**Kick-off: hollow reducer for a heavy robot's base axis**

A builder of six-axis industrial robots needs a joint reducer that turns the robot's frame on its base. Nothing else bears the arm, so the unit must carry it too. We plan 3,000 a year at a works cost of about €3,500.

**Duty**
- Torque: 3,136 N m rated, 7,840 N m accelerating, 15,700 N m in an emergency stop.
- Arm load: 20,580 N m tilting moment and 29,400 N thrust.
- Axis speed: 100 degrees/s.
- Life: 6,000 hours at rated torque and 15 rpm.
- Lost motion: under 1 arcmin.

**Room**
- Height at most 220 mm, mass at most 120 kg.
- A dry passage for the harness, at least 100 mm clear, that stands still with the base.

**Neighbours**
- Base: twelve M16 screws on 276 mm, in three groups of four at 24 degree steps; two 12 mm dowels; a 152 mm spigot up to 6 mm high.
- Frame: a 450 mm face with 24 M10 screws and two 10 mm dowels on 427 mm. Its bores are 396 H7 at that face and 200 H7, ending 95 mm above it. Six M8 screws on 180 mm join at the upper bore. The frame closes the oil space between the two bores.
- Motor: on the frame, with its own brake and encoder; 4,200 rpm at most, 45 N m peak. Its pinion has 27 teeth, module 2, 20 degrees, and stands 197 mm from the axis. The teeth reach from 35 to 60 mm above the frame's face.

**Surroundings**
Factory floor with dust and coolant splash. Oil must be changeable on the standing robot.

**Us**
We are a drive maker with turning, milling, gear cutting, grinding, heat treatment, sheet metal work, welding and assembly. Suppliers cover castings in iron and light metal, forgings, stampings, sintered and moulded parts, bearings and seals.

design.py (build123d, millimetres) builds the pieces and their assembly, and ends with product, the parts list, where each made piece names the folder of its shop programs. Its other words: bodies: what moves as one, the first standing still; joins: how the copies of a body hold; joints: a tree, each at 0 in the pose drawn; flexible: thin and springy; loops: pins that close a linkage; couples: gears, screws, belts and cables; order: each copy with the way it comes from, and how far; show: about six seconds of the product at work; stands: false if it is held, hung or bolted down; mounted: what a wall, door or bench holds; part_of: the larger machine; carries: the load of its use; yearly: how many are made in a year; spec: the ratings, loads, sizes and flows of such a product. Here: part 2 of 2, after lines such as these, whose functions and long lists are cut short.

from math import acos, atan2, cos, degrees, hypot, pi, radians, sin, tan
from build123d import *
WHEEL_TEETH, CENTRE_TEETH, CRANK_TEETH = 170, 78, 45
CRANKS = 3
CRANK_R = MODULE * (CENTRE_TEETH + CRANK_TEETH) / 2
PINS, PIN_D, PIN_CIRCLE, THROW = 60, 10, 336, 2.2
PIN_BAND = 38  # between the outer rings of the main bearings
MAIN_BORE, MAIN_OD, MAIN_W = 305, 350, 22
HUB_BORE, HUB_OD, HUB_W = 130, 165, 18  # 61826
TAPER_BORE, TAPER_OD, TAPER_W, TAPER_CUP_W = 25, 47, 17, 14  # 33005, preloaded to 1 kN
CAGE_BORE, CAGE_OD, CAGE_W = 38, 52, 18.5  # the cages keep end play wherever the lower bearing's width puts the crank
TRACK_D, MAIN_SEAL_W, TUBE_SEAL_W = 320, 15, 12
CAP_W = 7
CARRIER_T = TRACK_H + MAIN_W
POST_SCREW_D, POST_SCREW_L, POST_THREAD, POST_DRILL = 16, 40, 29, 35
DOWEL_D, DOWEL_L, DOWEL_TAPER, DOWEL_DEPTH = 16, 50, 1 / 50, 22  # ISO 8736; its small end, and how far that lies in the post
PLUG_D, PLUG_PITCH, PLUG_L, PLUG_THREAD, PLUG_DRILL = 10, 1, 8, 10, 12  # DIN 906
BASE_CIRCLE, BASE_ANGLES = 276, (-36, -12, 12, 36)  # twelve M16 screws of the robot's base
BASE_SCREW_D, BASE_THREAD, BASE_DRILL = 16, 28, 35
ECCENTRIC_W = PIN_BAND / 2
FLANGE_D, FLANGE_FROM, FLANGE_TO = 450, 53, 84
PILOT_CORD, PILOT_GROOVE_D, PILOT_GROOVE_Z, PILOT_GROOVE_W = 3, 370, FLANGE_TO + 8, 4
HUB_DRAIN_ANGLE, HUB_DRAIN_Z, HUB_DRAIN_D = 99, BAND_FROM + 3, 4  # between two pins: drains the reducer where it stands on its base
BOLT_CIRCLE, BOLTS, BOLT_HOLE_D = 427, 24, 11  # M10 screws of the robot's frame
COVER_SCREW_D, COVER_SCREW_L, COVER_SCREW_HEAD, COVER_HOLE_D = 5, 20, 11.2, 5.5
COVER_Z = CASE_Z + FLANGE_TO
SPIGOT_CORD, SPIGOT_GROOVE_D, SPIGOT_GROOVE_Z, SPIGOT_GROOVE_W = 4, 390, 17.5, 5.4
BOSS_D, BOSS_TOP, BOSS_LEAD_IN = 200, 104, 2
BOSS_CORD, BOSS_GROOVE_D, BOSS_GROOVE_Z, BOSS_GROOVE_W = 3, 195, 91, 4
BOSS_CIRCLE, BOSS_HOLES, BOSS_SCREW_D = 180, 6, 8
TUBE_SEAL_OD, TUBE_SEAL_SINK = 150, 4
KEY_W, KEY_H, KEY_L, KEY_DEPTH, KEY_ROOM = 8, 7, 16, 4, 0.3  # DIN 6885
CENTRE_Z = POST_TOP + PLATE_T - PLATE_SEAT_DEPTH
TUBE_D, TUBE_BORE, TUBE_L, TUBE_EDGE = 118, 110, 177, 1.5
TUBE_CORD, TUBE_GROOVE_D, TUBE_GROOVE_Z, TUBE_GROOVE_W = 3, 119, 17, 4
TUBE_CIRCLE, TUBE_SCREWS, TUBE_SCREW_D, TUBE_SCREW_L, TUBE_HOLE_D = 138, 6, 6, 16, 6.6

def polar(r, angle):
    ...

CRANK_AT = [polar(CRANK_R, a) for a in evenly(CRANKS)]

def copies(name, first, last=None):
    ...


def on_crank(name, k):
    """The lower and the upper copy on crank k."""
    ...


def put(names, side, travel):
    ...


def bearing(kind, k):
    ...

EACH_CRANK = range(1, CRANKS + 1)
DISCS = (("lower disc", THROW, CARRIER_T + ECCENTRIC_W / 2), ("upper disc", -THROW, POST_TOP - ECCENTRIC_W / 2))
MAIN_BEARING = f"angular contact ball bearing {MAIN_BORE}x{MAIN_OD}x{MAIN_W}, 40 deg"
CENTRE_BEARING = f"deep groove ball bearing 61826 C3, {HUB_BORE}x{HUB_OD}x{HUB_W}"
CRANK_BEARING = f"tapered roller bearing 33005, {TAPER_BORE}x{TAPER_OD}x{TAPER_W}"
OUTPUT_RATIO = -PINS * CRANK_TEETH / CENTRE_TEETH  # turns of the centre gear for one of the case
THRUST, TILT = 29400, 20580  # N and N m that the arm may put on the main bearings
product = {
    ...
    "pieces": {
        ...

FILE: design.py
        "Cable tube": {"folder": "cable_tube", "material": "steel C45", "finish": "#c9c4c1 steel"},
        "Cycloid disc": {"folder": "cycloid_disc", "material": "bearing steel 100Cr6", "finish": "steel"},
        "Ring pin": {"folder": "ring_pin", "material": "bearing steel 100Cr6", "finish": "steel"},
        "Crankshaft": {"folder": "crankshaft", "material": "case-hardening steel 16MnCr5", "finish": "steel"},
        "Crank gear": {"folder": "crank_gear", "material": "case-hardening steel 16MnCr5", "finish": "steel"},
        "Thrust washer": {"folder": "thrust_washer", "material": "spring steel", "finish": "steel"},
        "Crank spacer": {"folder": "crank_spacer", "material": "spring steel", "finish": "steel"},
        "Main spacer": {"folder": "main_spacer", "material": "spring steel", "finish": "steel"},
        # Main bearings and roller cages are a bearing maker's specials for such reducers.
        # Balls and rollers are drawn on their bearing's inner ring, without their cage
        "Main bearing inner": {"bought": MAIN_BEARING, "material": "bearing steel 100Cr6", "finish": "steel"},
        "Main bearing outer": {"bought": MAIN_BEARING, "material": "bearing steel 100Cr6", "finish": "steel"},
        "Centre bearing inner": {"bought": CENTRE_BEARING, "material": "bearing steel 100Cr6", "finish": "steel"},
        "Centre bearing outer": {"bought": CENTRE_BEARING, "material": "bearing steel 100Cr6", "finish": "steel"},
        "Crank bearing inner": {"bought": CRANK_BEARING, "material": "bearing steel 100Cr6", "finish": "steel"},
        "Crank bearing outer": {"bought": CRANK_BEARING, "material": "bearing steel 100Cr6", "finish": "steel"},
        "Roller cage": {"bought": f"caged roller bearing K{CAGE_BORE}x{CAGE_OD}x{CAGE_W}", "material": "bearing steel 100Cr6", "finish": "steel"},
        "Bore circlip": {"bought": "circlip DIN 472 47x1.75", "material": "spring steel", "finish": "blackened steel", "flexible": True},
        "Gear circlip": {"bought": "circlip DIN 471 22x1.2", "material": "spring steel", "finish": "blackened steel", "flexible": True},
        "Carrier screw": {"bought": f"ISO4762 M{POST_SCREW_D}x{POST_SCREW_L}", "finish": "blackened steel"},
        "Dowel": {"bought": f"taper pin with internal thread ISO 8736 A {DOWEL_D}x{DOWEL_L}, hardened", "material": "steel", "finish": "steel"},
        "Key": {"bought": f"parallel key DIN 6885 A {KEY_W}x{KEY_H}x{KEY_L}", "material": "steel C45", "finish": "steel"},
        "Tube screw": {"bought": f"ISO4762 M{TUBE_SCREW_D}x{TUBE_SCREW_L}", "finish": "blackened steel"},
        "Cover screw": {"bought": f"ISO10642 M{COVER_SCREW_D}x{COVER_SCREW_L}", "finish": "zinc steel"},
        "Drain plug": {"bought": f"taper screw plug DIN 906 M{PLUG_D}x{PLUG_PITCH}, coated with sealant", "material": "steel", "finish": "zinc steel",
                       "threads": [{"male": True, "d": PLUG_D, "pitch": PLUG_PITCH, "from": [0, 0, 0], "to": [0, 0, -PLUG_L]}]},
        "Sealing cap": {"bought": f"sealing cap VK {TAPER_OD}x{CAP_W} NBR", "material": "rubber NBR", "finish": "black rubber"},
        "Main seal": {"bought": f"radial shaft seal {TRACK_D}x{MAIN_OD}x{MAIN_SEAL_W} FKM", "material": "rubber FKM", "finish": "#66686a rubber"},
        "Tube seal": {"bought": f"radial shaft seal {TUBE_D}x{TUBE_SEAL_OD}x{TUBE_SEAL_W} FKM", "material": "rubber FKM", "finish": "#66686a rubber"},
        "Spigot O-ring": {"bought": f"ORING {SPIGOT_GROOVE_D}x{SPIGOT_CORD}", "material": "rubber NBR", "finish": "#4c4a46 rubber"},
        "Boss O-ring": {"bought": f"ORING {BOSS_GROOVE_D}x{BOSS_CORD}", "material": "rubber NBR", "finish": "#4c4a46 rubber"},
        "Pilot O-ring": {"bought": f"ORING {PILOT_GROOVE_D}x{PILOT_CORD}", "material": "rubber NBR", "finish": "#4c4a46 rubber"},
        "Tube O-ring": {"bought": f"ORING {TUBE_GROOVE_D}x{TUBE_CORD}", "material": "rubber NBR", "finish": "#4c4a46 rubber"},
    },
    "bodies": {
        "carrier": ["Carrier-1"],
        "case": ["Case-1", "Cover-1", *copies("Ring pin", 1, PINS), *copies("Main bearing outer", 1, 2), "Centre bearing outer-2", "Drain plug-4",
                 *copies("Cover screw", 1, 4), "Main seal-1", "Tube seal-1", "Spigot O-ring-1", "Boss O-ring-1", "Pilot O-ring-1"],
        "centre gear": ["Centre gear-1", "Large wheel-1", "Key-1", *copies("Centre bearing inner", 1, 2)],
        **{f"crank {k}": [f"Crankshaft-{k}", f"Crank gear-{k}", *on_crank("Crank bearing inner", k), *on_crank("Thrust washer", k),
                          *on_crank("Roller cage", k), *on_crank("Gear circlip", k)] for k in EACH_CRANK},
        "lower disc": ["Cycloid disc-1"],
        "upper disc": ["Cycloid disc-2"],
    },
    "joins": [
        ["Main bearing inner-1", "Carrier-1", "press"], ["Main bearing inner-2", "End plate-1", "press"],
        ["Main seal-1", "Case-1", "press"],
        *[[name, "Centre gear-1", "press"] for name in copies("Centre bearing inner", 1, 2)],
        ["Large wheel-1", "Centre gear-1", "press"], ["Key-1", "Centre gear-1", "press"],
        ["Tube seal-1", "Cover-1", "press"],
        *[[f"Crank gear-{k}", f"Crankshaft-{k}", "press"] for k in EACH_CRANK],
        *[[name, "End plate-1", "press"] for name in copies("Dowel", 1, CRANKS)],
        *[[name, f"Crankshaft-{k}", "press"] for k in EACH_CRANK for name in on_crank("Crank bearing inner", k)],
        *[[name, "Carrier-1", "press"] for name in (*copies("Dowel", 1, CRANKS), *copies("Sealing cap", 1, CRANKS))],
    ],
    "joints": [
        {"name": "output", "type": "hinge", "on": "carrier", "moves": "case", "at": [0, 0, CARRIER_T + PIN_BAND / 2], "axis": [0, 0, 1]},
        {"name": "input", "type": "hinge", "on": "carrier", "moves": "centre gear", "at": [0, 0, CENTRE_Z + HUB_W / 2], "axis": [0, 0, 1]},
        *[{"name": f"crank {k}", "type": "hinge", "on": "carrier", "moves": f"crank {k}", "at": [x, y, CARRIER_T + ECCENTRIC_W], "axis": [0, 0, 1]}
          for k, (x, y) in zip(EACH_CRANK, CRANK_AT)],
        *[{"name": name, "type": "hinge", "on": "crank 1", "moves": name, "at": [CRANK_R, dy, z], "axis": [0, 0, 1]} for name, dy, z in DISCS],
    ],
    "loops": [{"between": [name, f"crank {k}"], "at": [x, y + dy, z], "axis": [0, 0, 1]}
              for name, dy, z in DISCS for k, (x, y) in zip(EACH_CRANK[1:], CRANK_AT[1:])],
    "couples": [
        *[{"follows": f"crank {k}", "drive": "input", "ratio": -CENTRE_TEETH / CRANK_TEETH, "between": [f"Crank gear-{k}", "Centre gear-1"]}
          for k in EACH_CRANK],
        {"follows": "output", "drive": "crank 1", "ratio": 1 / PINS, "between": ["Ring pin-16", "Cycloid disc-1"]},
    ],
    "order": [
        {"put": ["Carrier-1"]},
        put(copies("Drain plug", 1, 3), -1, 15),
        put(copies("Bore circlip", 1, 3), -1, 40),
        put(copies("Crank bearing outer", 1, 3), 1, 60),  # the cups go into their bores, the cones onto the cranks
        put(bearing("Main", 1), 1, 70),
        put(["Case-1"], 1, 90),
        {"put": ["Drain plug-4"], "from": [*polar(1, HUB_DRAIN_ANGLE), 0], "travel": 50},
        {"group": "crank module", "steps": [
            {"put": ["Cycloid disc-1"]},
            put(copies("Roller cage", 1, 3), -1, 30),
            put(copies("Crankshaft", 1, 3), 1, 50),
            put(copies("Roller cage", 4, 6), 1, 80),
            put(["Cycloid disc-2"], 1, 80),  # over the gauge pin in the timing hole, which stays until the ring pins are in
            put(copies("Thrust washer", 1, 3), -1, 25),
            put(copies("Thrust washer", 4, 6), 1, 60),
            put(copies("Crank bearing inner", 1, 3), -1, 25),
            put(copies("Crank bearing inner", 4, 6), 1, 60)]},
        put(["@crank module"], 1, 90),
        put(copies("Ring pin", 1, PINS), 1, 70),
        # The plate lies on its back in a nest, which holds the spacer flush with the rim until the bearing has shrunk on.
        {"group": "end plate", "steps": [{"put": ["End plate-1"]}, put(["Main spacer-1"], -1, 35), put(bearing("Main", 2), -1, 35)]},
        put(["@end plate"], 1, 60),
        put(copies("Carrier screw", 1, 9), 1, 60),  # snug at first, and to their torque once the taper pins are driven
        put(copies("Dowel", 1, 3), 1, 60),
        put(copies("Crank bearing outer", 4, 6), 1, 55),
        put(copies("Crank spacer", 1, 3), 1, 40),
        put(copies("Bore circlip", 4, 6), 1, 40),
        put(copies("Gear circlip", 1, 3), 1, 25),
        {"group": "centre gear", "steps": [{"put": ["Centre gear-1"]}, put(bearing("Centre", 1), -1, 25),
                                           {"put": ["Key-1"], "from": [1, 0, 0], "travel": 20}]},
        put(["@centre gear"], 1, 50),
        put(copies("Crank gear", 1, 3), 1, 60),  # meshed in view, with each crank backed through its open bore in the carrier
        put(copies("Gear circlip", 4, 6), 1, 10),
        put(["Large wheel-1"], 1, 45),  # wheel and bearing drop on at 100 C, so that nothing is pressed through balls
        put(bearing("Centre", 2), 1, 25),
        put(["Main seal-1"], -1, 25),
        put(copies("Sealing cap", 1, 3), -1, 15),
        {"group": "tube", "steps": [{"put": ["Cable tube-1"]}, put(["Tube O-ring-1"], 1, 175)]},
        put(["@tube"], -1, 200),
        put(copies("Tube screw", 1, TUBE_SCREWS), -1, 30),
        put(["Pilot O-ring-1"], 1, 100),
        put(["Cover-1"], 1, 105),
        put(copies("Cover screw", 1, 4), 1, 30),
        put(["Tube seal-1"], 1, 25),  # packed with grease, over a fitting sleeve
        put(["Spigot O-ring-1"], 1, 95),
        put(["Boss O-ring-1"], 1, 20),
    ],
    "show": [{"move": {"input": angle * OUTPUT_RATIO}, "seconds": seconds} for angle, seconds in ((180, 2), (-90, 3), (0, 1))],
    "stands": False,
    "mounted": ["Carrier-1"],  # bolted to the robot's base
    "carries": [{"on": ["Cover-1"], "newtons": THRUST}],
    "spec": {
        "grams": 100000,
        "size": [FLANGE_D, FLANGE_D, COVER_Z + BOSS_TOP],
        "loads": [{"joint": "output", "newton_metres": 7840},  # speeding up; rated 3,136 N m
                  {"on": "Case-1", "newtons": THRUST, "way": [0, 0, -1], "at": [1000 * TILT / THRUST, 0, COVER_Z]}],
        "mates": [["Case-1", f"PCD {BOLT_CIRCLE}"], ["Cover-1", f"PCD {BOSS_CIRCLE}"], ["Carrier-1", f"PCD {BASE_CIRCLE}"],
                  ["Carrier-1", f"M{BASE_SCREW_D}"]],
    },
}
